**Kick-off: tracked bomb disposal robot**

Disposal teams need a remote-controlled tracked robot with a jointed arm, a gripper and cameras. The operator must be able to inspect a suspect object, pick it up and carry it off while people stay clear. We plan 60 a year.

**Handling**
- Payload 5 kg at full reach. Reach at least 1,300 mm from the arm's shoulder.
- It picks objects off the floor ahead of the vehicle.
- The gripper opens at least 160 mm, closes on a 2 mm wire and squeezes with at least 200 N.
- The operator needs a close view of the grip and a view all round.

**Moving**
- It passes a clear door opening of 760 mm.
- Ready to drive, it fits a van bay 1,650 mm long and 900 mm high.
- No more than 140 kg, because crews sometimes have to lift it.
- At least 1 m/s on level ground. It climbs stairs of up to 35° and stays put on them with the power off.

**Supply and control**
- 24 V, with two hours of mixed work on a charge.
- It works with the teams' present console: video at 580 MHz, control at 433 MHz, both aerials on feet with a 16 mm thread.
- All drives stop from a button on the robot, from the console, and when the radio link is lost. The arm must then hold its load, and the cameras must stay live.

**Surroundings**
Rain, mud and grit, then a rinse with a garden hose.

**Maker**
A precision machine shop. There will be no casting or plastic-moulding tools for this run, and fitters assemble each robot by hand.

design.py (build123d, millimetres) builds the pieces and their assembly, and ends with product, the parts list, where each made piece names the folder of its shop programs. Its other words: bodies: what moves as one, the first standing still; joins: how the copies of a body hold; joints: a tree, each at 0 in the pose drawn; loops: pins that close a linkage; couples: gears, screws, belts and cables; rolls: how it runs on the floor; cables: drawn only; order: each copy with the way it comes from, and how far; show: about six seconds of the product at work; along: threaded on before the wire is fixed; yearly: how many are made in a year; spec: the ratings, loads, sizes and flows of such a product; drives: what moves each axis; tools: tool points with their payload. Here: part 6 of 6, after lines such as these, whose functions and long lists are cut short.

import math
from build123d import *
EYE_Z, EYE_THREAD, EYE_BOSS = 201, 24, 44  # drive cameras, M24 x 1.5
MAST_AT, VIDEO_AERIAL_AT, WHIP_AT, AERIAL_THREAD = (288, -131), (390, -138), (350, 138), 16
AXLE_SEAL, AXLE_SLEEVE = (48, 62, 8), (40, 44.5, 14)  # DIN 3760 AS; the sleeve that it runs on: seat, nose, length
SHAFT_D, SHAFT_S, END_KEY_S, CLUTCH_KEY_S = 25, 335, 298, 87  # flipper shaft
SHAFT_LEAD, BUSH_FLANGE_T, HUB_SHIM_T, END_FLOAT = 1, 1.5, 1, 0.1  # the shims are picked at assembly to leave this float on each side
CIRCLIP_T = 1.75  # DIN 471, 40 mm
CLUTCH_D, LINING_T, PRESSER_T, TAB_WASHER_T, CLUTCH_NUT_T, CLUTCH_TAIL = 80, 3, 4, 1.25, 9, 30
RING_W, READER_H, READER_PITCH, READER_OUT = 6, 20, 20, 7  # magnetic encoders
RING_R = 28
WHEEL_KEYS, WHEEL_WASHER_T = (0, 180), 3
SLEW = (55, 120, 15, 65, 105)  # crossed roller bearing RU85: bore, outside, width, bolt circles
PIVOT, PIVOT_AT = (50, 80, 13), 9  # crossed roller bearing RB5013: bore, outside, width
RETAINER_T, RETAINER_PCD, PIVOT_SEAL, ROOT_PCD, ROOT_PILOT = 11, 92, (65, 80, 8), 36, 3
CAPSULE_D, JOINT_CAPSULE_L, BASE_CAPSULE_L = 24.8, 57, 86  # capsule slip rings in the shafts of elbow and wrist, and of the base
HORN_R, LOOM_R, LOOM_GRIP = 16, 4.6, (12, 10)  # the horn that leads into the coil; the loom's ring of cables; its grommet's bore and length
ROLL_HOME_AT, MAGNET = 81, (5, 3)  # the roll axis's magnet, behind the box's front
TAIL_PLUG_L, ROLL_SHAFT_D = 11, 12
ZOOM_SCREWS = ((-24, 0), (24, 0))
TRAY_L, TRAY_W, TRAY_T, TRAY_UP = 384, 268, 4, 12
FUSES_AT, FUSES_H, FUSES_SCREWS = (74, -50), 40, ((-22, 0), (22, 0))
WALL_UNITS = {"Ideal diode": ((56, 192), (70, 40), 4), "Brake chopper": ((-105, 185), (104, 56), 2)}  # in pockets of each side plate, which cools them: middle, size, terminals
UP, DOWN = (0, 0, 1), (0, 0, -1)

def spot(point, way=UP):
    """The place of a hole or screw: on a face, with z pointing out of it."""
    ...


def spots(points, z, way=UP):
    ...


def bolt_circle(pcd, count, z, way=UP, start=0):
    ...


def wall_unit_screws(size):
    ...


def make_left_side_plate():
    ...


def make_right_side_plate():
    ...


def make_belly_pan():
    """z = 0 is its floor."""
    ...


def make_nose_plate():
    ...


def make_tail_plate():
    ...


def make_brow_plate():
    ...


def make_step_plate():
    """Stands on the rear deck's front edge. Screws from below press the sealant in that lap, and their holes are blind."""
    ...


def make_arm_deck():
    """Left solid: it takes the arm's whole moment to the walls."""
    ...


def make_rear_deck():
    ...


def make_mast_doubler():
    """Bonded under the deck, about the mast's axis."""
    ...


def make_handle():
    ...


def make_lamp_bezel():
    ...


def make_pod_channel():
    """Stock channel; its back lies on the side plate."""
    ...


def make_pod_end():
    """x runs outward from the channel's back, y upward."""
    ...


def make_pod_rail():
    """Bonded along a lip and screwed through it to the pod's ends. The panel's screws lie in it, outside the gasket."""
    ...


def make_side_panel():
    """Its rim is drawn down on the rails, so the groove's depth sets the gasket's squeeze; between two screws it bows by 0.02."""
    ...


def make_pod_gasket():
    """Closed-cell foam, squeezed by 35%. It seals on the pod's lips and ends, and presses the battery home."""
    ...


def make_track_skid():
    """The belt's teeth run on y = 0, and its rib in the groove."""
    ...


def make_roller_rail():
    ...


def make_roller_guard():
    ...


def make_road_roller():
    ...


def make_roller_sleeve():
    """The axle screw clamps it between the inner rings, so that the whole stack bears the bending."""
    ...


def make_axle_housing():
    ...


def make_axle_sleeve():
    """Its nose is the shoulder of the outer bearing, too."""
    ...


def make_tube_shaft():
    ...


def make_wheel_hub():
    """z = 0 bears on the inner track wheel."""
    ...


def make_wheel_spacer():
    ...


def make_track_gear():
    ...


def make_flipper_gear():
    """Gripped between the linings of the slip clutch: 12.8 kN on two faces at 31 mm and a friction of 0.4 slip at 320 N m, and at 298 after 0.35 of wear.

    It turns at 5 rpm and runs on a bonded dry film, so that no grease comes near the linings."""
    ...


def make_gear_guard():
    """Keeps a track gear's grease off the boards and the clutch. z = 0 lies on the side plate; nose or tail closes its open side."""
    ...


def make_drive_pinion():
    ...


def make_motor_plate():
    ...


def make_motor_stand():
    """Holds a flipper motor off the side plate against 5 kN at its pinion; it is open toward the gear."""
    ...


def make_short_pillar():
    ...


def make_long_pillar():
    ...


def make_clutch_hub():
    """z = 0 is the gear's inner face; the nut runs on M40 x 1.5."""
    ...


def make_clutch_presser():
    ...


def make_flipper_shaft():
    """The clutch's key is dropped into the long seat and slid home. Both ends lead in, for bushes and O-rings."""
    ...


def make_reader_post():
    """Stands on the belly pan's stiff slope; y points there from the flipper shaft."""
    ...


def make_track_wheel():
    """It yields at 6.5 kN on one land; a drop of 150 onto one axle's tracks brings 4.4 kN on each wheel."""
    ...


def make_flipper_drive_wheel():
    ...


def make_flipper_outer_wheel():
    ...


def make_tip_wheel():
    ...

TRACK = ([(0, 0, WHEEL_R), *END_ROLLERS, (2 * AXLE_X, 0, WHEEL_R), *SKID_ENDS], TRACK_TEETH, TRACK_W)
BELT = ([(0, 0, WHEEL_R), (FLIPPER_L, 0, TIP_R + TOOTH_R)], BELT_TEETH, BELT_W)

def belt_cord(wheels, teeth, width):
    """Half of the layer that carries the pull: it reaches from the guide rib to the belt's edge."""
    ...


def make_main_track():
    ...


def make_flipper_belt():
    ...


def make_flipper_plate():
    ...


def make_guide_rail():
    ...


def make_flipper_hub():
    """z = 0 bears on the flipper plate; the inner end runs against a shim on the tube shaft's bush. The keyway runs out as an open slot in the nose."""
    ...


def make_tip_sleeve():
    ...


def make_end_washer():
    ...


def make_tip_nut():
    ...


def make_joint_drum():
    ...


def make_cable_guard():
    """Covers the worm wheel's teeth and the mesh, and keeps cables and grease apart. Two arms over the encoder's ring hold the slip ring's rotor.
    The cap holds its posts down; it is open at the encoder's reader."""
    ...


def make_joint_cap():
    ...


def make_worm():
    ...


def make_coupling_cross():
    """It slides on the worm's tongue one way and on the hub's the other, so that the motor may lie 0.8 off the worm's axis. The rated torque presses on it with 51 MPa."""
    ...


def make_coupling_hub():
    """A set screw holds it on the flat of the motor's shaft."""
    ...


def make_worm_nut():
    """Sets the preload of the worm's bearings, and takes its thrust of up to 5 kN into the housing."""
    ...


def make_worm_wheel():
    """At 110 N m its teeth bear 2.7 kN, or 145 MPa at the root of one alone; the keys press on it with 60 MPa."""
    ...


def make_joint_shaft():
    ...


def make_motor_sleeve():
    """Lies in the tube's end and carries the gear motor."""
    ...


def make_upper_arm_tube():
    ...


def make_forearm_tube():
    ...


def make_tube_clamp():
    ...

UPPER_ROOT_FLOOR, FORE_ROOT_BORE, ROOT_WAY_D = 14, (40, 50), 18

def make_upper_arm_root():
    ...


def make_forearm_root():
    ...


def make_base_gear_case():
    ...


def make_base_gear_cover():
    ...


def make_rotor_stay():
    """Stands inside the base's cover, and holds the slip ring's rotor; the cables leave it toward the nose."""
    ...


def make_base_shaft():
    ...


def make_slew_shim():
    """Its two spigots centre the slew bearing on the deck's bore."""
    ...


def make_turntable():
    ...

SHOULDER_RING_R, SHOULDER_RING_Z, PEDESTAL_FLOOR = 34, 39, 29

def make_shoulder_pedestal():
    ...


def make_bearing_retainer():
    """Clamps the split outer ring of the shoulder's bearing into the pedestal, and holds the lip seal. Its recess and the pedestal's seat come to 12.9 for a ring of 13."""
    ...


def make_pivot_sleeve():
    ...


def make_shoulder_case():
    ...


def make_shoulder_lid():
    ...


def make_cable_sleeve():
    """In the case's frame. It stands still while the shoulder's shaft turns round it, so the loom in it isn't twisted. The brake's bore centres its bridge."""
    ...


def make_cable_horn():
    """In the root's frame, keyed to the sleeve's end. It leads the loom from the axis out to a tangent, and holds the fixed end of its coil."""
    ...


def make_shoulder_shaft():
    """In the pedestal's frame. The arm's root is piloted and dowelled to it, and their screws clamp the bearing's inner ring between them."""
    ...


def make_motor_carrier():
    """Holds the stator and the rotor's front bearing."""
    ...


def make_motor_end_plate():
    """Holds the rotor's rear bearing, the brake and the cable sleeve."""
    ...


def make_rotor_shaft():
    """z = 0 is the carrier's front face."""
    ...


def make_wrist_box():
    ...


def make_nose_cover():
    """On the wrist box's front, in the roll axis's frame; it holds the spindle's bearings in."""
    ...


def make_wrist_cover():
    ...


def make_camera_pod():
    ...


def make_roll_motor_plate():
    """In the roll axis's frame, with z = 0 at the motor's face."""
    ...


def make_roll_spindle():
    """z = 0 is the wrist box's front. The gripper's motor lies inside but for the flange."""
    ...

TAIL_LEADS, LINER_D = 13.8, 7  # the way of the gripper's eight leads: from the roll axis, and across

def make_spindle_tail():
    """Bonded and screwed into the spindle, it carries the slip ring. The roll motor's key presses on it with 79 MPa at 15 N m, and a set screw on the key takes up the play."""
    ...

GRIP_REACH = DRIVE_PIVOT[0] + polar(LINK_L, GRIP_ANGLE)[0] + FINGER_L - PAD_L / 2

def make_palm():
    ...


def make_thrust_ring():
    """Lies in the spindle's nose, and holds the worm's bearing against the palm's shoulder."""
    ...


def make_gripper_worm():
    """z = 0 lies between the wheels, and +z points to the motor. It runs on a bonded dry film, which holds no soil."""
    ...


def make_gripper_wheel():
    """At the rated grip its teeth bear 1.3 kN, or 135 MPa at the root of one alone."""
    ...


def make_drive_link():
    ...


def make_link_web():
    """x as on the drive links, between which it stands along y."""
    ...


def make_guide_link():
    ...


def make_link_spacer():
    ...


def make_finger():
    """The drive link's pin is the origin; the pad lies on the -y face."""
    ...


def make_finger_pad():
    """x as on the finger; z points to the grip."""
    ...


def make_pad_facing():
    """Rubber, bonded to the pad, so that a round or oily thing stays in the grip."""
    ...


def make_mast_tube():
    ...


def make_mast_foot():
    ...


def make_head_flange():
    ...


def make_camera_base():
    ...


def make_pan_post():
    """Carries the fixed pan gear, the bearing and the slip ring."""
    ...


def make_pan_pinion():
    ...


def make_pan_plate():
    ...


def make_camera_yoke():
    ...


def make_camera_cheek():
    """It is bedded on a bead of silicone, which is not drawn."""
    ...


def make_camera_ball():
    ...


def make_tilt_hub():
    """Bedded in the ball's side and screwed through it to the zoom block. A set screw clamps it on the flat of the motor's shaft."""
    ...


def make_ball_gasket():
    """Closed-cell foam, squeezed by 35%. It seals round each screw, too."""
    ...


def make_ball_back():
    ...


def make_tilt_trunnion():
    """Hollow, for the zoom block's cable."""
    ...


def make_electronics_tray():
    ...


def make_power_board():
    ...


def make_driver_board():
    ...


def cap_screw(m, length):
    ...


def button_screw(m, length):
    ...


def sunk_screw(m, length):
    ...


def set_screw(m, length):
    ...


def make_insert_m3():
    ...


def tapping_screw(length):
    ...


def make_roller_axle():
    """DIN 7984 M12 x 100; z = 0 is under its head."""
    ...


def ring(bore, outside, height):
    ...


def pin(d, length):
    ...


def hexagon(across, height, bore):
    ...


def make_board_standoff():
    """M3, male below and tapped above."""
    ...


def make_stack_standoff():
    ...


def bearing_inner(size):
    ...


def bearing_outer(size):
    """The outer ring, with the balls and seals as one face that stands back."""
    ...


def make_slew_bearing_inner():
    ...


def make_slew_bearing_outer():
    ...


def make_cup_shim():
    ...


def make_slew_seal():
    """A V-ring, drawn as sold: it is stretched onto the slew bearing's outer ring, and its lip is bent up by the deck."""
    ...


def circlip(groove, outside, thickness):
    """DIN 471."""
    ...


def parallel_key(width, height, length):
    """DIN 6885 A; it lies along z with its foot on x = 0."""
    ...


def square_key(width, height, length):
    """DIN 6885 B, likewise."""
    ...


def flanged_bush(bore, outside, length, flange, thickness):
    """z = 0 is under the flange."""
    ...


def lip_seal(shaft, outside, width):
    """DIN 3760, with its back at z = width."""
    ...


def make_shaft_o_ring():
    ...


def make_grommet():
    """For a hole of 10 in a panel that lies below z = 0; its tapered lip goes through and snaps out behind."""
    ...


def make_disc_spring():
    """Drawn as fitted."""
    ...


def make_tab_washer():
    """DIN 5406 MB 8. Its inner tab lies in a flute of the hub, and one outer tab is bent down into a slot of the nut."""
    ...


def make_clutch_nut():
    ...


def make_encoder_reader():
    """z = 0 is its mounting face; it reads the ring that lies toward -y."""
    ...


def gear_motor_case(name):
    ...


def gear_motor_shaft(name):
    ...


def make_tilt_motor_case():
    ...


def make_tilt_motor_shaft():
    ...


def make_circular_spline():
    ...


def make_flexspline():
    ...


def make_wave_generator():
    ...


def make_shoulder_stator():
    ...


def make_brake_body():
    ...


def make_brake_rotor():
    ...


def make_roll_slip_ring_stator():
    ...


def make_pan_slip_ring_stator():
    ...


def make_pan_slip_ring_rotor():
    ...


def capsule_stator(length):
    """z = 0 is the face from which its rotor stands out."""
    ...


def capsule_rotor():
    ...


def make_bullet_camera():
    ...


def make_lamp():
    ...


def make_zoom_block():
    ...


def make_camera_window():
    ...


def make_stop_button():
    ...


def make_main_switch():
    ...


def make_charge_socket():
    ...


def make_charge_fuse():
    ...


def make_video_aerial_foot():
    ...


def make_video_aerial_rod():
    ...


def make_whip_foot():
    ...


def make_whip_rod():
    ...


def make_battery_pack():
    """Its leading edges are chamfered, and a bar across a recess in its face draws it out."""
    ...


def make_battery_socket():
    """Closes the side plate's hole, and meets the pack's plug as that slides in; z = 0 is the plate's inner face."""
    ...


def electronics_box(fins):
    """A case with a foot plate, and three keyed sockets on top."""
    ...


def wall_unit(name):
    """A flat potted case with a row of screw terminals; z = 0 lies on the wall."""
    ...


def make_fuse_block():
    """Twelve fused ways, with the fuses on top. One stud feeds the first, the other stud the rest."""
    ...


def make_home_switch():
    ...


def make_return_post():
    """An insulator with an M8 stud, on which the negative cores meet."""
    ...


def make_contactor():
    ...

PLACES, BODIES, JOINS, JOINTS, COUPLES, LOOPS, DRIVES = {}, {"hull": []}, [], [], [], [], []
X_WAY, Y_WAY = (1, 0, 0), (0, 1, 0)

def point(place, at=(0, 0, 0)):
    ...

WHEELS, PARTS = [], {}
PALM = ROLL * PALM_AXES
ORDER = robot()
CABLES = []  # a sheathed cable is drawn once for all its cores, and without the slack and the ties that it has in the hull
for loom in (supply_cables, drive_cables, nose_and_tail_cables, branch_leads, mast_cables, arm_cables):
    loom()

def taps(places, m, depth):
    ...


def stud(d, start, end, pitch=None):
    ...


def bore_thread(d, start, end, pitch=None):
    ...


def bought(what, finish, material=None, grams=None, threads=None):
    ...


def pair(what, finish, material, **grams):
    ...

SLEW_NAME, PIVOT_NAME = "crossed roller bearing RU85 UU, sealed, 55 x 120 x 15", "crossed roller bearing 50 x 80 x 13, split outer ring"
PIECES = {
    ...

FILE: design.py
    **pair("strain wave reducer, high-torque cup component set 32, 160 to 1, 178 N m at 2000 rpm, 281 N m average", "steel", "steel", Flexspline=178, Circular_spline=445, Wave_generator=267),
    **pair("frameless brushless motor 85 x 18, 24 V 200 W 11 A, 1.9 N m, with Hall sensors", "copper", "steel", Shoulder_stator=370, Shoulder_rotor=130),
    **pair("spring-applied brake 24 V 10 W, 2.5 N m", "blackened steel", "steel", Brake_body=260, Brake_rotor=50),
    "Slew bearing outer": bought(SLEW_NAME, "steel", "steel", 620),
    "Slew bearing inner": bought(SLEW_NAME, "steel", "steel", 380, taps(bolt_circle(SLEW[3], 8, SLEW[2]), 5, SLEW[2])),
    **pair(PIVOT_NAME, "steel", "steel", Pivot_bearing_outer=160, Pivot_bearing_inner=110),
    **pair("through-bore slip ring 20 mm, 8 ways of 3 A", "black plastic", "PA6", Roll_slip_ring_stator=45, Roll_slip_ring_rotor=15),
    **pair("capsule slip ring 12.4 mm, 24 ways of 2 A", "black plastic", "PA6", Pan_slip_ring_stator=16, Pan_slip_ring_rotor=3),
    **pair("capsule slip ring 24.8 x 57, gold contacts, 6 ways of 5 A (10 A peak) and 24 of 1 A", "black plastic", "PA6", Joint_slip_ring_stator=42, Joint_slip_ring_rotor=13),
    **pair("capsule slip ring 24.8 x 86, gold contacts, side leads, 3 ways of 15 A (30 A peak), 8 of 5 A (10 A peak) and 41 of 1 A", "black plastic", "PA6",
           Base_slip_ring_stator=63, Base_slip_ring_rotor=22),
    "Encoder ring": bought("magnetic encoder ring 36 x 56 x 6, absolute", "dark grey plastic", "steel", 45),
    "Shoulder encoder ring": bought("magnetic encoder ring 58 x 68 x 6, absolute", "dark grey plastic", "steel", 40),
    "Home switch": bought("reed switch in a flat case, 16 x 8 x 3, 24 V 0.1 A", "black plastic", "PA6", 1),
    "Encoder reader": bought("absolute encoder read head 5 V 0.1 A, RS-485", "black plastic", "PA6", 14),

    "Battery pack": bought("lithium-ion battery pack 25.2 V 25 Ah 60 A, with protection board, 80 A fuse, thermistor, keyed plug and recessed grip", "dark grey plastic", "ABS", 3600),
    "Servo drive": bought("brushless servo drive 24 V 30 A, 60 A peak, CAN, with brake output, logic supply input and safe torque off", "black paint", "aluminium", 260),
    "Radio": bought("COFDM video and data radio 12 V 15 W, with a stop contact that opens on command or when the link is lost", "aluminium", "aluminium", 280),
    "Computer": bought("embedded controller with CAN, Ethernet, video server and watchdog contact, 12 V 15 W", "aluminium", "aluminium", 300),
    **{name: bought(what, "aluminium", "aluminium", grams, taps(spots(wall_unit_screws(WALL_UNITS[name][1]), 0), 3, 9))
       for name, what, grams in (("Ideal diode", "ideal diode module 24 V 80 A, with a second one-way input of 15 A for charging", 70),
                                 ("Brake chopper", "brake chopper for a 24 V bus, clamps at 31 V, 20 A peak, with its resistor of 100 W", 140))},
    "Contactor": bought("sealed DC contactor 100 A, coil 24 V 3 W, with auxiliary contact", "black plastic", "PA6", 190),
    "Fuse block": bought("blade fuse block 32 V 100 A, two feeds, 12 ways, with fuses of 10 to 40 A", "black plastic", "PA6", 110, taps(spots(FUSES_SCREWS, 0, DOWN), 4, 10)),
    "Lamp": bought("LED lamp module 12 V 5 W, 40 mm, sealed", "chrome", "aluminium", 30),
    "Bullet camera": bought("flush camera 12 V 1 W, M24 x 1.5, sealed", "black paint", "aluminium", 40, stud(EYE_THREAD, 0, -28, 1.5)),
    "Microphone": bought("electret microphone capsule 6 x 6, 5 V", "black plastic", "aluminium", 1),
    "Zoom block": bought("zoom block camera 20x, 12 V 4 W", "black paint", "steel", 260, taps([spot((x, 25, z), Y_WAY) for x, z in ZOOM_SCREWS], 3, 7)),
    "Camera window": bought("glass window 58 x 2", "clear", "glass"),
    "Stop button": bought("emergency stop button 22 mm, 2 NC contacts, 24 V 3 A", "red plastic", "PA6", 55, stud(22, 0, -16, 1)),
    "Main switch": bought("latching push switch 22 mm, 24 V 10 A, sealed", "stainless steel", "stainless steel 304", 50, stud(22, 0, -16, 1)),
    "Charge fuse": bought("sealed panel fuse holder 22 mm, with a 10 x 38 fuse, 15 A", "black plastic", "PA6", 35, stud(22, 0, -16, 1)),
    "Battery socket": bought("sealed blind-mate battery socket, 2 poles of 60 A and thermistor contact", "black plastic", "PA6", 25),
    "Return post": bought("insulated terminal post M8, 150 A", "black plastic", "PA6", 35, bore_thread(4, 0, 10)),
    "Charge socket": bought("keyed charging socket 22 mm, 2 poles, 15 A, with cap", "black plastic", "PA6", 35, stud(22, 0, -16, 1)),
    **{f"{name} {part}": bought(what, finish, "steel" if part == "foot" else "PA6", grams, stud(AERIAL_THREAD, 0, -12, 1.5) if part == "foot" else None)
       for name, what, parts in (("Video aerial", "glass fibre aerial 580 MHz on a spring foot", (("foot", "stainless steel", 170), ("rod", "black plastic", 90))),
                                 ("Whip", "whip aerial 433 MHz", (("foot", "stainless steel", 50), ("rod", "black plastic", 20)))) for part, finish, grams in parts},
}


def copies(name, piece):
    return [place * piece for place in PLACES[name]]


if __name__ == "__main__":
    assembly = Compound(children=[
        *copies("Left side plate", make_left_side_plate()),  # Left side plate
        *copies("Ideal diode", wall_unit("Ideal diode")),  # Ideal diode
        *copies("Brake chopper", wall_unit("Brake chopper")),  # Brake chopper
        *copies("Pod channel", make_pod_channel()),  # Pod channel
        *copies("Pod end", make_pod_end()),  # Pod end
        *copies("Pod rail", make_pod_rail()),  # Pod rail
        *copies("Battery socket", make_battery_socket()),  # Battery socket
        *copies("Battery pack", make_battery_pack()),  # Battery pack
        *copies("Pod gasket", make_pod_gasket()),  # Pod gasket
        *copies("Side panel", make_side_panel()),  # Side panel
        *copies("Track skid", make_track_skid()),  # Track skid
        *copies("Nut M6", hexagon(10, 5.2, 6)),  # Nut M6
        *copies("Roller rail", make_roller_rail()),  # Roller rail
        *copies("Long pillar", make_long_pillar()),  # Long pillar
        *copies("Roller guard", make_roller_guard()),  # Roller guard
        *copies("Road roller", make_road_roller()),  # Road roller
        *copies("Roller sleeve", make_roller_sleeve()),  # Roller sleeve

        *copies("Roller axle", make_roller_axle()),  # Roller axle
        *copies("Roller shim", ring(12, 16, 2)),  # Roller shim
        *copies("Axle housing", make_axle_housing()),  # Axle housing
        *copies("Axle seal", lip_seal(*AXLE_SEAL)),  # Axle seal
        *copies("Tube shaft", make_tube_shaft()),  # Tube shaft
        *copies("Axle sleeve", make_axle_sleeve()),  # Axle sleeve
        *copies("Shaft O-ring", make_shaft_o_ring()),  # Shaft O-ring
        *copies("Shaft bush", flanged_bush(SHAFT_D, 28, 21.5, 35, BUSH_FLANGE_T)),  # Shaft bush
        *copies("Flipper motor case", gear_motor_case("Flipper motor")),  # Flipper motor case
        *copies("Flipper motor shaft", gear_motor_shaft("Flipper motor")),  # Flipper motor shaft
        *copies("Drive pinion", make_drive_pinion()),  # Drive pinion
        *copies("Motor plate", make_motor_plate()),  # Motor plate
        *copies("Motor stand", make_motor_stand()),  # Motor stand
        *copies("Track gear", make_track_gear()),  # Track gear
        *copies("Gear guard", make_gear_guard()),  # Gear guard
        *copies("Track motor case", gear_motor_case("Track motor")),  # Track motor case
        *copies("Track motor shaft", gear_motor_shaft("Track motor")),  # Track motor shaft
        *copies("Short pillar", make_short_pillar()),  # Short pillar
        *copies("Right side plate", make_right_side_plate()),  # Right side plate
        *copies("Clutch hub", make_clutch_hub()),  # Clutch hub
        *copies("Clutch lining", ring(40.4, CLUTCH_D, LINING_T)),  # Clutch lining
        *copies("Flipper gear", make_flipper_gear()),  # Flipper gear
        *copies("Clutch presser", make_clutch_presser()),  # Clutch presser
        *copies("Disc spring", make_disc_spring()),  # Disc spring
        *copies("Tab washer", make_tab_washer()),  # Tab washer
        *copies("Clutch nut", make_clutch_nut()),  # Clutch nut
        *copies("Encoder ring", ring(36, 2 * RING_R, RING_W)),  # Encoder ring
        *copies("Flipper shaft", make_flipper_shaft()),  # Flipper shaft
        *copies("Reader post", make_reader_post()),  # Reader post
        *copies("Encoder reader", make_encoder_reader()),  # Encoder reader
        *copies("Belly pan", make_belly_pan()),  # Belly pan
        *copies("Electronics tray", make_electronics_tray()),  # Electronics tray
        *copies("Tray standoff", hexagon(7, TRAY_UP, 4)),  # Tray standoff
        *copies("Servo drive", electronics_box(True)),  # Servo drive
        *copies("Radio", electronics_box(True)),  # Radio
        *copies("Computer", electronics_box(False)),  # Computer
        *copies("Contactor", make_contactor()),  # Contactor
        *copies("Return post", make_return_post()),  # Return post
        *copies("Fuse block", make_fuse_block()),  # Fuse block
        *copies("Board standoff", make_board_standoff()),  # Board standoff
        *copies("Power board", make_power_board()),  # Power board
        *copies("Driver board", make_driver_board()),  # Driver board
        *copies("Stack standoff", make_stack_standoff()),  # Stack standoff
        *copies("Nose plate", make_nose_plate()),  # Nose plate
        *copies("Lamp", make_lamp()),  # Lamp
        *copies("Lamp bezel", make_lamp_bezel()),  # Lamp bezel
        *copies("Bullet camera", make_bullet_camera()),  # Bullet camera
        *copies("Microphone", pin(6, 6)),  # Microphone
        *copies("Tail plate", make_tail_plate()),  # Tail plate
        *copies("Stop button", make_stop_button()),  # Stop button
        *copies("Panel nut", hexagon(26, 4, 22)),  # Panel nut
        *copies("Main switch", make_main_switch()),  # Main switch
        *copies("Charge socket", make_charge_socket()),  # Charge socket
        *copies("Charge fuse", make_charge_fuse()),  # Charge fuse
        *copies("Brow plate", make_brow_plate()),  # Brow plate
        *copies("Rear deck", make_rear_deck()),  # Rear deck
        *copies("Step plate", make_step_plate()),  # Step plate
        *copies("Handle", make_handle()),  # Handle
        *copies("Mast doubler", make_mast_doubler()),  # Mast doubler
        *copies("Grommet", make_grommet()),  # Grommet
        *copies("Mast tube", make_mast_tube()),  # Mast tube
        *copies("Mast foot", make_mast_foot()),  # Mast foot
        *copies("Head flange", make_head_flange()),  # Head flange
        *copies("Camera base", make_camera_base()),  # Camera base
        *copies("Pan post", make_pan_post()),  # Pan post
        *copies("Magnet", pin(*MAGNET)),  # Magnet
        *copies("Pan plate", make_pan_plate()),  # Pan plate
        *copies("Home switch", make_home_switch()),  # Home switch
        *copies("Pan motor case", gear_motor_case("Pan motor")),  # Pan motor case
        *copies("Pan motor shaft", gear_motor_shaft("Pan motor")),  # Pan motor shaft
        *copies("Pan pinion", make_pan_pinion()),  # Pan pinion
        *copies("Pan slip ring stator", make_pan_slip_ring_stator()),  # Pan slip ring stator
        *copies("Pan slip ring rotor", make_pan_slip_ring_rotor()),  # Pan slip ring rotor
        *copies("Camera yoke", make_camera_yoke()),  # Camera yoke
        *copies("Insert M3", make_insert_m3()),  # Insert M3
        *copies("Camera ball", make_camera_ball()),  # Camera ball
        *copies("Camera window", make_camera_window()),  # Camera window
        *copies("Zoom block", make_zoom_block()),  # Zoom block
        *copies("Tilt hub", make_tilt_hub()),  # Tilt hub
        *copies("Ball gasket", make_ball_gasket()),  # Ball gasket
        *copies("Ball back", make_ball_back()),  # Ball back
        *copies("Tapping screw", tapping_screw(13)),  # Tapping screw
        *copies("Tilt motor case", make_tilt_motor_case()),  # Tilt motor case
        *copies("Tilt motor shaft", make_tilt_motor_shaft()),  # Tilt motor shaft
        *copies("Tilt bush", flanged_bush(16, 18, 5, 24, 1)),  # Tilt bush
        *copies("Tilt trunnion", make_tilt_trunnion()),  # Tilt trunnion
        *copies("Trunnion liner", ring(6, 10, 12)),  # Trunnion liner
        *copies("Camera cheek", make_camera_cheek()),  # Camera cheek
        *copies("Video aerial foot", make_video_aerial_foot()),  # Video aerial foot
        *copies("Video aerial rod", make_video_aerial_rod()),  # Video aerial rod
        *copies("Whip foot", make_whip_foot()),  # Whip foot
        *copies("Whip rod", make_whip_rod()),  # Whip rod
        *copies("Turntable", make_turntable()),  # Turntable
        *copies("Base shaft", make_base_shaft()),  # Base shaft
        *copies("Shoulder pedestal", make_shoulder_pedestal()),  # Shoulder pedestal
        *copies("Pivot bearing outer", ring(63.4, *PIVOT[1:])),  # Pivot bearing outer
        *copies("Pivot bearing inner", ring(PIVOT[0], 63, PIVOT[2])),  # Pivot bearing inner
        *copies("Bearing retainer", make_bearing_retainer()),  # Bearing retainer
        *copies("Pivot seal", lip_seal(*PIVOT_SEAL)),  # Pivot seal
        *copies("Shoulder shaft", make_shoulder_shaft()),  # Shoulder shaft
        *copies("Shoulder encoder ring", ring(58, 2 * SHOULDER_RING_R, RING_W)),  # Shoulder encoder ring
        *copies("Shoulder case", make_shoulder_case()),  # Shoulder case
        *copies("Cup shim", make_cup_shim()),  # Cup shim
        *copies("Flexspline", make_flexspline()),  # Flexspline
        *copies("Circular spline", make_circular_spline()),  # Circular spline
        *copies("Motor carrier", make_motor_carrier()),  # Motor carrier
        *copies("Shoulder stator", make_shoulder_stator()),  # Shoulder stator
        *copies("Rotor shaft", make_rotor_shaft()),  # Rotor shaft
        *copies("Shoulder rotor", ring(51, 61.8, 18)),  # Shoulder rotor
        *copies("Motor end plate", make_motor_end_plate()),  # Motor end plate
        *copies("Brake body", make_brake_body()),  # Brake body
        *copies("Brake rotor", make_brake_rotor()),  # Brake rotor
        *copies("Wave generator", make_wave_generator()),  # Wave generator
        *copies("Cable sleeve", make_cable_sleeve()),  # Cable sleeve
        *copies("Cable horn", make_cable_horn()),  # Cable horn
        *copies("Loom grommet", ring(LOOM_GRIP[0], ROOT_WAY_D, LOOM_GRIP[1])),  # Loom grommet
        *copies("Shoulder lid", make_shoulder_lid()),  # Shoulder lid
        *copies("Slew bearing outer", make_slew_bearing_outer()),  # Slew bearing outer
        *copies("Slew bearing inner", make_slew_bearing_inner()),  # Slew bearing inner
        *copies("Slew seal", make_slew_seal()),  # Slew seal
        *copies("Arm deck", make_arm_deck()),  # Arm deck
        *copies("Slew shim", make_slew_shim()),  # Slew shim
        *copies("Wheel washer", ring(40, 50, WHEEL_WASHER_T)),  # Wheel washer
        *copies("Worm wheel", make_worm_wheel()),  # Worm wheel
        *copies("Base gear case", make_base_gear_case()),  # Base gear case
        *copies("Worm", make_worm()),  # Worm
        *copies("Worm nut", make_worm_nut()),  # Worm nut
        *copies("Coupling cross", make_coupling_cross()),  # Coupling cross
        *copies("Coupling hub", make_coupling_hub()),  # Coupling hub
        *copies("Motor sleeve", make_motor_sleeve()),  # Motor sleeve
        *copies("Joint motor case", gear_motor_case("Joint motor")),  # Joint motor case
        *copies("Joint motor shaft", gear_motor_shaft("Joint motor")),  # Joint motor shaft
        *copies("Base gear cover", make_base_gear_cover()),  # Base gear cover
        *copies("Base slip ring stator", capsule_stator(BASE_CAPSULE_L)),  # Base slip ring stator
        *copies("Base slip ring rotor", capsule_rotor()),  # Base slip ring rotor
        *copies("Rotor stay", make_rotor_stay()),  # Rotor stay
        *copies("Upper arm root", make_upper_arm_root()),  # Upper arm root
        *copies("Pivot sleeve", make_pivot_sleeve()),  # Pivot sleeve
        *copies("Joint cap", make_joint_cap()),  # Joint cap
        *copies("Joint drum", make_joint_drum()),  # Joint drum
        *copies("Joint shaft", make_joint_shaft()),  # Joint shaft
        *copies("Joint slip ring stator", capsule_stator(JOINT_CAPSULE_L)),  # Joint slip ring stator
        *copies("Joint slip ring rotor", capsule_rotor()),  # Joint slip ring rotor
        *copies("Cable guard", make_cable_guard()),  # Cable guard
        *copies("Tube clamp", make_tube_clamp()),  # Tube clamp
        *copies("Upper arm tube", make_upper_arm_tube()),  # Upper arm tube
        *copies("Spring pin", ring(3.5, 6, 60)),  # Spring pin
        *copies("Forearm root", make_forearm_root()),  # Forearm root
        *copies("Wrist motor case", gear_motor_case("Wrist motor")),  # Wrist motor case
        *copies("Wrist motor shaft", gear_motor_shaft("Wrist motor")),  # Wrist motor shaft
        *copies("Forearm tube", make_forearm_tube()),  # Forearm tube
        *copies("Wrist box", make_wrist_box()),  # Wrist box
        *copies("Camera pod", make_camera_pod()),  # Camera pod
        *copies("Roll motor plate", make_roll_motor_plate()),  # Roll motor plate
        *copies("Roll motor case", gear_motor_case("Roll motor")),  # Roll motor case
        *copies("Roll motor shaft", gear_motor_shaft("Roll motor")),  # Roll motor shaft
        *copies("Roll slip ring stator", make_roll_slip_ring_stator()),  # Roll slip ring stator
        *copies("Roll slip ring rotor", ring(20, 28, 15)),  # Roll slip ring rotor
        *copies("Nose cover", make_nose_cover()),  # Nose cover
        *copies("Roll spindle", make_roll_spindle()),  # Roll spindle
        *copies("Gripper motor case", gear_motor_case("Gripper motor")),  # Gripper motor case
        *copies("Gripper motor shaft", gear_motor_shaft("Gripper motor")),  # Gripper motor shaft
        *copies("Spindle tail", make_spindle_tail()),  # Spindle tail
        *copies("Lead liner", ring(LINER_D - 1, LINER_D, TAIL_PLUG_L)),  # Lead liner
        *copies("Gripper worm", make_gripper_worm()),  # Gripper worm
        *copies("Palm", make_palm()),  # Palm
        *copies("Thrust ring", make_thrust_ring()),  # Thrust ring
        *copies("Gripper wheel", make_gripper_wheel()),  # Gripper wheel
        *copies("Link spacer", make_link_spacer()),  # Link spacer
        *copies("Drive link", make_drive_link()),  # Drive link
        *copies("Link web", make_link_web()),  # Link web
        *copies("Guide link", make_guide_link()),  # Guide link
        *copies("Finger", make_finger()),  # Finger
        *copies("Finger pad", make_finger_pad()),  # Finger pad
        *copies("Pad facing", make_pad_facing()),  # Pad facing
        *copies("Wrist cover", make_wrist_cover()),  # Wrist cover
        *copies("Wheel hub", make_wheel_hub()),  # Wheel hub
        *copies("Track wheel", make_track_wheel()),  # Track wheel
        *copies("Wheel spacer", make_wheel_spacer()),  # Wheel spacer
        *copies("Flipper drive wheel", make_flipper_drive_wheel()),  # Flipper drive wheel
        *copies("Main track", make_main_track()),  # Main track
        *copies("Track cord", belt_cord(*TRACK)),  # Track cord
        *copies("Flipper plate", make_flipper_plate()),  # Flipper plate
        *copies("Flipper hub", make_flipper_hub()),  # Flipper hub
        *copies("Hub shim", ring(SHAFT_D, 35, HUB_SHIM_T)),  # Hub shim
        *copies("Guide rail", make_guide_rail()),  # Guide rail
        *copies("Tip sleeve", make_tip_sleeve()),  # Tip sleeve
        *copies("Tip wheel", make_tip_wheel()),  # Tip wheel
        *copies("End washer", make_end_washer()),  # End washer
        *copies("Tip nut", make_tip_nut()),  # Tip nut
        *copies("Flipper outer wheel", make_flipper_outer_wheel()),  # Flipper outer wheel
        *copies("Flipper belt", make_flipper_belt()),  # Flipper belt
        *copies("Flipper cord", belt_cord(*BELT)),  # Flipper cord
        *copies("Bearing 3805 inner", bearing_inner("3805")),  # Bearing 3805 inner
        *copies("Bearing 3805 outer", bearing_outer("3805")),  # Bearing 3805 outer
        *copies("Bearing 6805 inner", bearing_inner("6805")),  # Bearing 6805 inner
        *copies("Bearing 6805 outer", bearing_outer("6805")),  # Bearing 6805 outer
        *copies("Bearing 6809 inner", bearing_inner("6809")),  # Bearing 6809 inner
        *copies("Bearing 6809 outer", bearing_outer("6809")),  # Bearing 6809 outer
        *copies("Bearing 6901 inner", bearing_inner("6901")),  # Bearing 6901 inner
        *copies("Bearing 6901 outer", bearing_outer("6901")),  # Bearing 6901 outer
        *copies("Bearing 6908 inner", bearing_inner("6908")),  # Bearing 6908 inner
        *copies("Bearing 6908 outer", bearing_outer("6908")),  # Bearing 6908 outer
        *copies("Bearing 7202 inner", bearing_inner("7202")),  # Bearing 7202 inner
        *copies("Bearing 7202 outer", bearing_outer("7202")),  # Bearing 7202 outer
        *copies("Bearing QJ202 inner", bearing_inner("QJ202")),  # Bearing QJ202 inner
        *copies("Bearing QJ202 outer", bearing_outer("QJ202")),  # Bearing QJ202 outer
        *copies("Circlip 15", circlip(14.3, 18.7, 1)),  # Circlip 15
        *copies("Circlip 25", circlip(23.9, 29.9, 1.2)),  # Circlip 25
        *copies("Circlip 40", circlip(37.5, 46.3, CIRCLIP_T)),  # Circlip 40
        *copies("Circlip 45", circlip(42.5, 50.9, CIRCLIP_T)),  # Circlip 45
        *copies("Dowel 4x14", pin(4, 14)),  # Dowel 4x14
        *copies("Dowel 6x20", pin(6, 20)),  # Dowel 6x20
        *copies("Dowel 6x50", pin(6, 50)),  # Dowel 6x50
        *copies("Dowel 8x50", pin(8, 50)),  # Dowel 8x50
        *copies("Key 4x4x10", parallel_key(4, 4, 10)),  # Key 4x4x10
        *copies("Key 4x4x25", parallel_key(4, 4, 25)),  # Key 4x4x25
        *copies("Key 6x6x25", parallel_key(6, 6, 25)),  # Key 6x6x25
        *copies("Key 8x7x40", parallel_key(8, 7, 40)),  # Key 8x7x40
        *copies("Key 8x7x50", parallel_key(8, 7, 50)),  # Key 8x7x50
        *copies("Key 12x6x18", square_key(12, 6, 18)),  # Key 12x6x18
        *copies("Key 12x8x20", square_key(12, 8, 20)),  # Key 12x8x20
        *copies("Button screw M3x6", button_screw(3, 6)),  # Button screw M3x6
        *copies("Button screw M3x8", button_screw(3, 8)),  # Button screw M3x8
        *copies("Button screw M3x10", button_screw(3, 10)),  # Button screw M3x10
        *copies("Button screw M3x12", button_screw(3, 12)),  # Button screw M3x12
        *copies("Button screw M4x8", button_screw(4, 8)),  # Button screw M4x8
        *copies("Button screw M4x12", button_screw(4, 12)),  # Button screw M4x12
        *copies("Button screw M4x16", button_screw(4, 16)),  # Button screw M4x16
        *copies("Button screw M4x20", button_screw(4, 20)),  # Button screw M4x20
        *copies("Cap screw M3x16", cap_screw(3, 16)),  # Cap screw M3x16
        *copies("Cap screw M3x20", cap_screw(3, 20)),  # Cap screw M3x20
        *copies("Cap screw M4x16", cap_screw(4, 16)),  # Cap screw M4x16
        *copies("Cap screw M4x30", cap_screw(4, 30)),  # Cap screw M4x30
        *copies("Cap screw M5x10", cap_screw(5, 10)),  # Cap screw M5x10
        *copies("Cap screw M5x20", cap_screw(5, 20)),  # Cap screw M5x20
        *copies("Cap screw M5x60", cap_screw(5, 60)),  # Cap screw M5x60
        *copies("Cap screw M5x65", cap_screw(5, 65)),  # Cap screw M5x65
        *copies("Cap screw M5x70", cap_screw(5, 70)),  # Cap screw M5x70
        *copies("Cap screw M6x12", cap_screw(6, 12)),  # Cap screw M6x12
        *copies("Cap screw M6x16", cap_screw(6, 16)),  # Cap screw M6x16
        *copies("Cap screw M6x20", cap_screw(6, 20)),  # Cap screw M6x20
        *copies("Cap screw M6x30", cap_screw(6, 30)),  # Cap screw M6x30
        *copies("Cap screw M6x40", cap_screw(6, 40)),  # Cap screw M6x40
        *copies("Cap screw M8x20", cap_screw(8, 20)),  # Cap screw M8x20
        *copies("Countersunk screw M3x10", sunk_screw(3, 10)),  # Countersunk screw M3x10
        *copies("Countersunk screw M3x12", sunk_screw(3, 12)),  # Countersunk screw M3x12
        *copies("Countersunk screw M3x16", sunk_screw(3, 16)),  # Countersunk screw M3x16
        *copies("Countersunk screw M3x20", sunk_screw(3, 20)),  # Countersunk screw M3x20
        *copies("Countersunk screw M4x8", sunk_screw(4, 8)),  # Countersunk screw M4x8
        *copies("Countersunk screw M4x10", sunk_screw(4, 10)),  # Countersunk screw M4x10
        *copies("Countersunk screw M4x12", sunk_screw(4, 12)),  # Countersunk screw M4x12
        *copies("Countersunk screw M4x16", sunk_screw(4, 16)),  # Countersunk screw M4x16
        *copies("Countersunk screw M4x20", sunk_screw(4, 20)),  # Countersunk screw M4x20
        *copies("Countersunk screw M4x25", sunk_screw(4, 25)),  # Countersunk screw M4x25
        *copies("Countersunk screw M4x35", sunk_screw(4, 35)),  # Countersunk screw M4x35
        *copies("Countersunk screw M5x12", sunk_screw(5, 12)),  # Countersunk screw M5x12
        *copies("Countersunk screw M5x14", sunk_screw(5, 14)),  # Countersunk screw M5x14
        *copies("Countersunk screw M5x20", sunk_screw(5, 20)),  # Countersunk screw M5x20
        *copies("Countersunk screw M6x20", sunk_screw(6, 20)),  # Countersunk screw M6x20
        *copies("Countersunk screw M6x90", sunk_screw(6, 90)),  # Countersunk screw M6x90
        *copies("Countersunk screw M8x20", sunk_screw(8, 20)),  # Countersunk screw M8x20
        *copies("Countersunk screw M8x65", sunk_screw(8, 65)),  # Countersunk screw M8x65
        *copies("Set screw M4x5", set_screw(4, 5)),  # Set screw M4x5
        *copies("Set screw M5x6", set_screw(5, 6)),  # Set screw M5x6
        *copies("Set screw M5x8", set_screw(5, 8)),  # Set screw M5x8
        *copies("Set screw M5x20", set_screw(5, 20)),  # Set screw M5x20
    ])

product = {
    "name": "Tracked bomb disposal robot",
    "yearly": 60,
    "pieces": PIECES,
    "bodies": BODIES,
    "joins": JOINS,
    "joints": JOINTS,
    "loops": LOOPS,
    "couples": COUPLES,
    "drives": DRIVES,
    "rolls": {"along": [-1, 0, 0], "wheels": WHEELS},
    "tools": [{"on": "Palm-1", "at": point(PALM, (GRIP_REACH, 0, 0)), "payload_kg": 5}],
    "order": ORDER,
    # Rails: two packs of 25.2 V, 60 A each and fused at 80 A, feed the contactor, each through an ideal diode, so that neither can charge the other; all returns meet on the return post.
    # The charge socket reaches each pack through its 15 A fuse and the second input of that pack's diode. Two brake choppers on the drive bus take the braking energy, with the contactor open or shut.
    # Fuse block, ahead of the contactor: 10 A for the power board and its main switch. Behind it, the 24 V drive bus of 100 A: 40 A for each servo drive and for the choppers, 10 A for each driver board
    # and for the precharge lead. The power board charges the bus through 10 ohms, and lets the contactor close at 90%; the computer reads the bus and the auxiliary contact, and so finds a welded contact.
    # Stop, first channel: the contactor's coil and the precharge. Second channel: safe torque off of all servo drives and driver boards. Each has its own contact of the stop button and its own
    # transistor, which conducts only while the radio's stop contact and the computer's watchdog contact are both shut.
    # 24 V, 2 A, power board, live through every stop: the logic of servo drives and driver boards, so that no encoder count is lost.
    # 12 V, 5 A, power board: radio, computer, lamps, hull cameras, and by the mast and arm looms the zoom block and the wrist cameras. 5 V, 1 A, each driver board: encoders.
    # Track, flipper and shoulder motors, with their brakes and Hall sensors: one servo drive each (30 A, 60 A peak), by a 7 or 6 mm cable.
    # Driver boards, two H-bridges each (8.2 A peak), with an encoder input, a home input and a brake output for each: 1 base and pan, 2 elbow and tilt, 3 wrist and roll, 4 gripper.
    # Mast cable and pan slip ring, 20 of 24 ways: pan motor, encoder and home switch 7, tilt motor, encoder and home switch 7, zoom block's 12 V.
    # Arm: a power pair and a signal cable each for elbow, wrist, roll and gripper (8 ways of the roll slip ring), and one for the two wrist cameras and the absolute encoders.
    # Each core has its own way in the arm's slip rings. Base: the shoulder's 3 phases (11 A, 25 A peak), 8 motor leads (4.5 A at most, 8.2 A peak) and 41 signals and brake leads (0.5 A at most).
    # Elbow: 6 motor leads and 24 signals. Wrist: 4 and 18. At the shoulder the loom runs on unbroken, in a coil.
    # Absolute encoders of flippers, base, shoulder, elbow and wrist: the computer's RS-485 bus. Cameras and microphone: the computer's video inputs. Drives and boards: its CAN bus.
    "cables": CABLES,
    "show": [
        {"move": {"roll": 350, "front flippers": -69, "rear flippers": 30, "pan": 38}, "seconds": 1.3},
        {"move": {"shoulder": 135, "elbow": -65, "wrist": -42, "base": -12, "tilt": -25, "grip": 10}, "seconds": 1.8},
        {"move": {"grip": -28}, "seconds": 0.6},
        {"move": {"shoulder": 85, "elbow": -65, "wrist": 20, "base": 35, "wrist roll": 90, "pan": 0, "tilt": 10}, "seconds": 1.4},
        {"move": {"roll": 0, "front flippers": 0, "rear flippers": 0}, "seconds": 1},
    ],
    "spec": {"grams": 105000, "volts": 24},
}
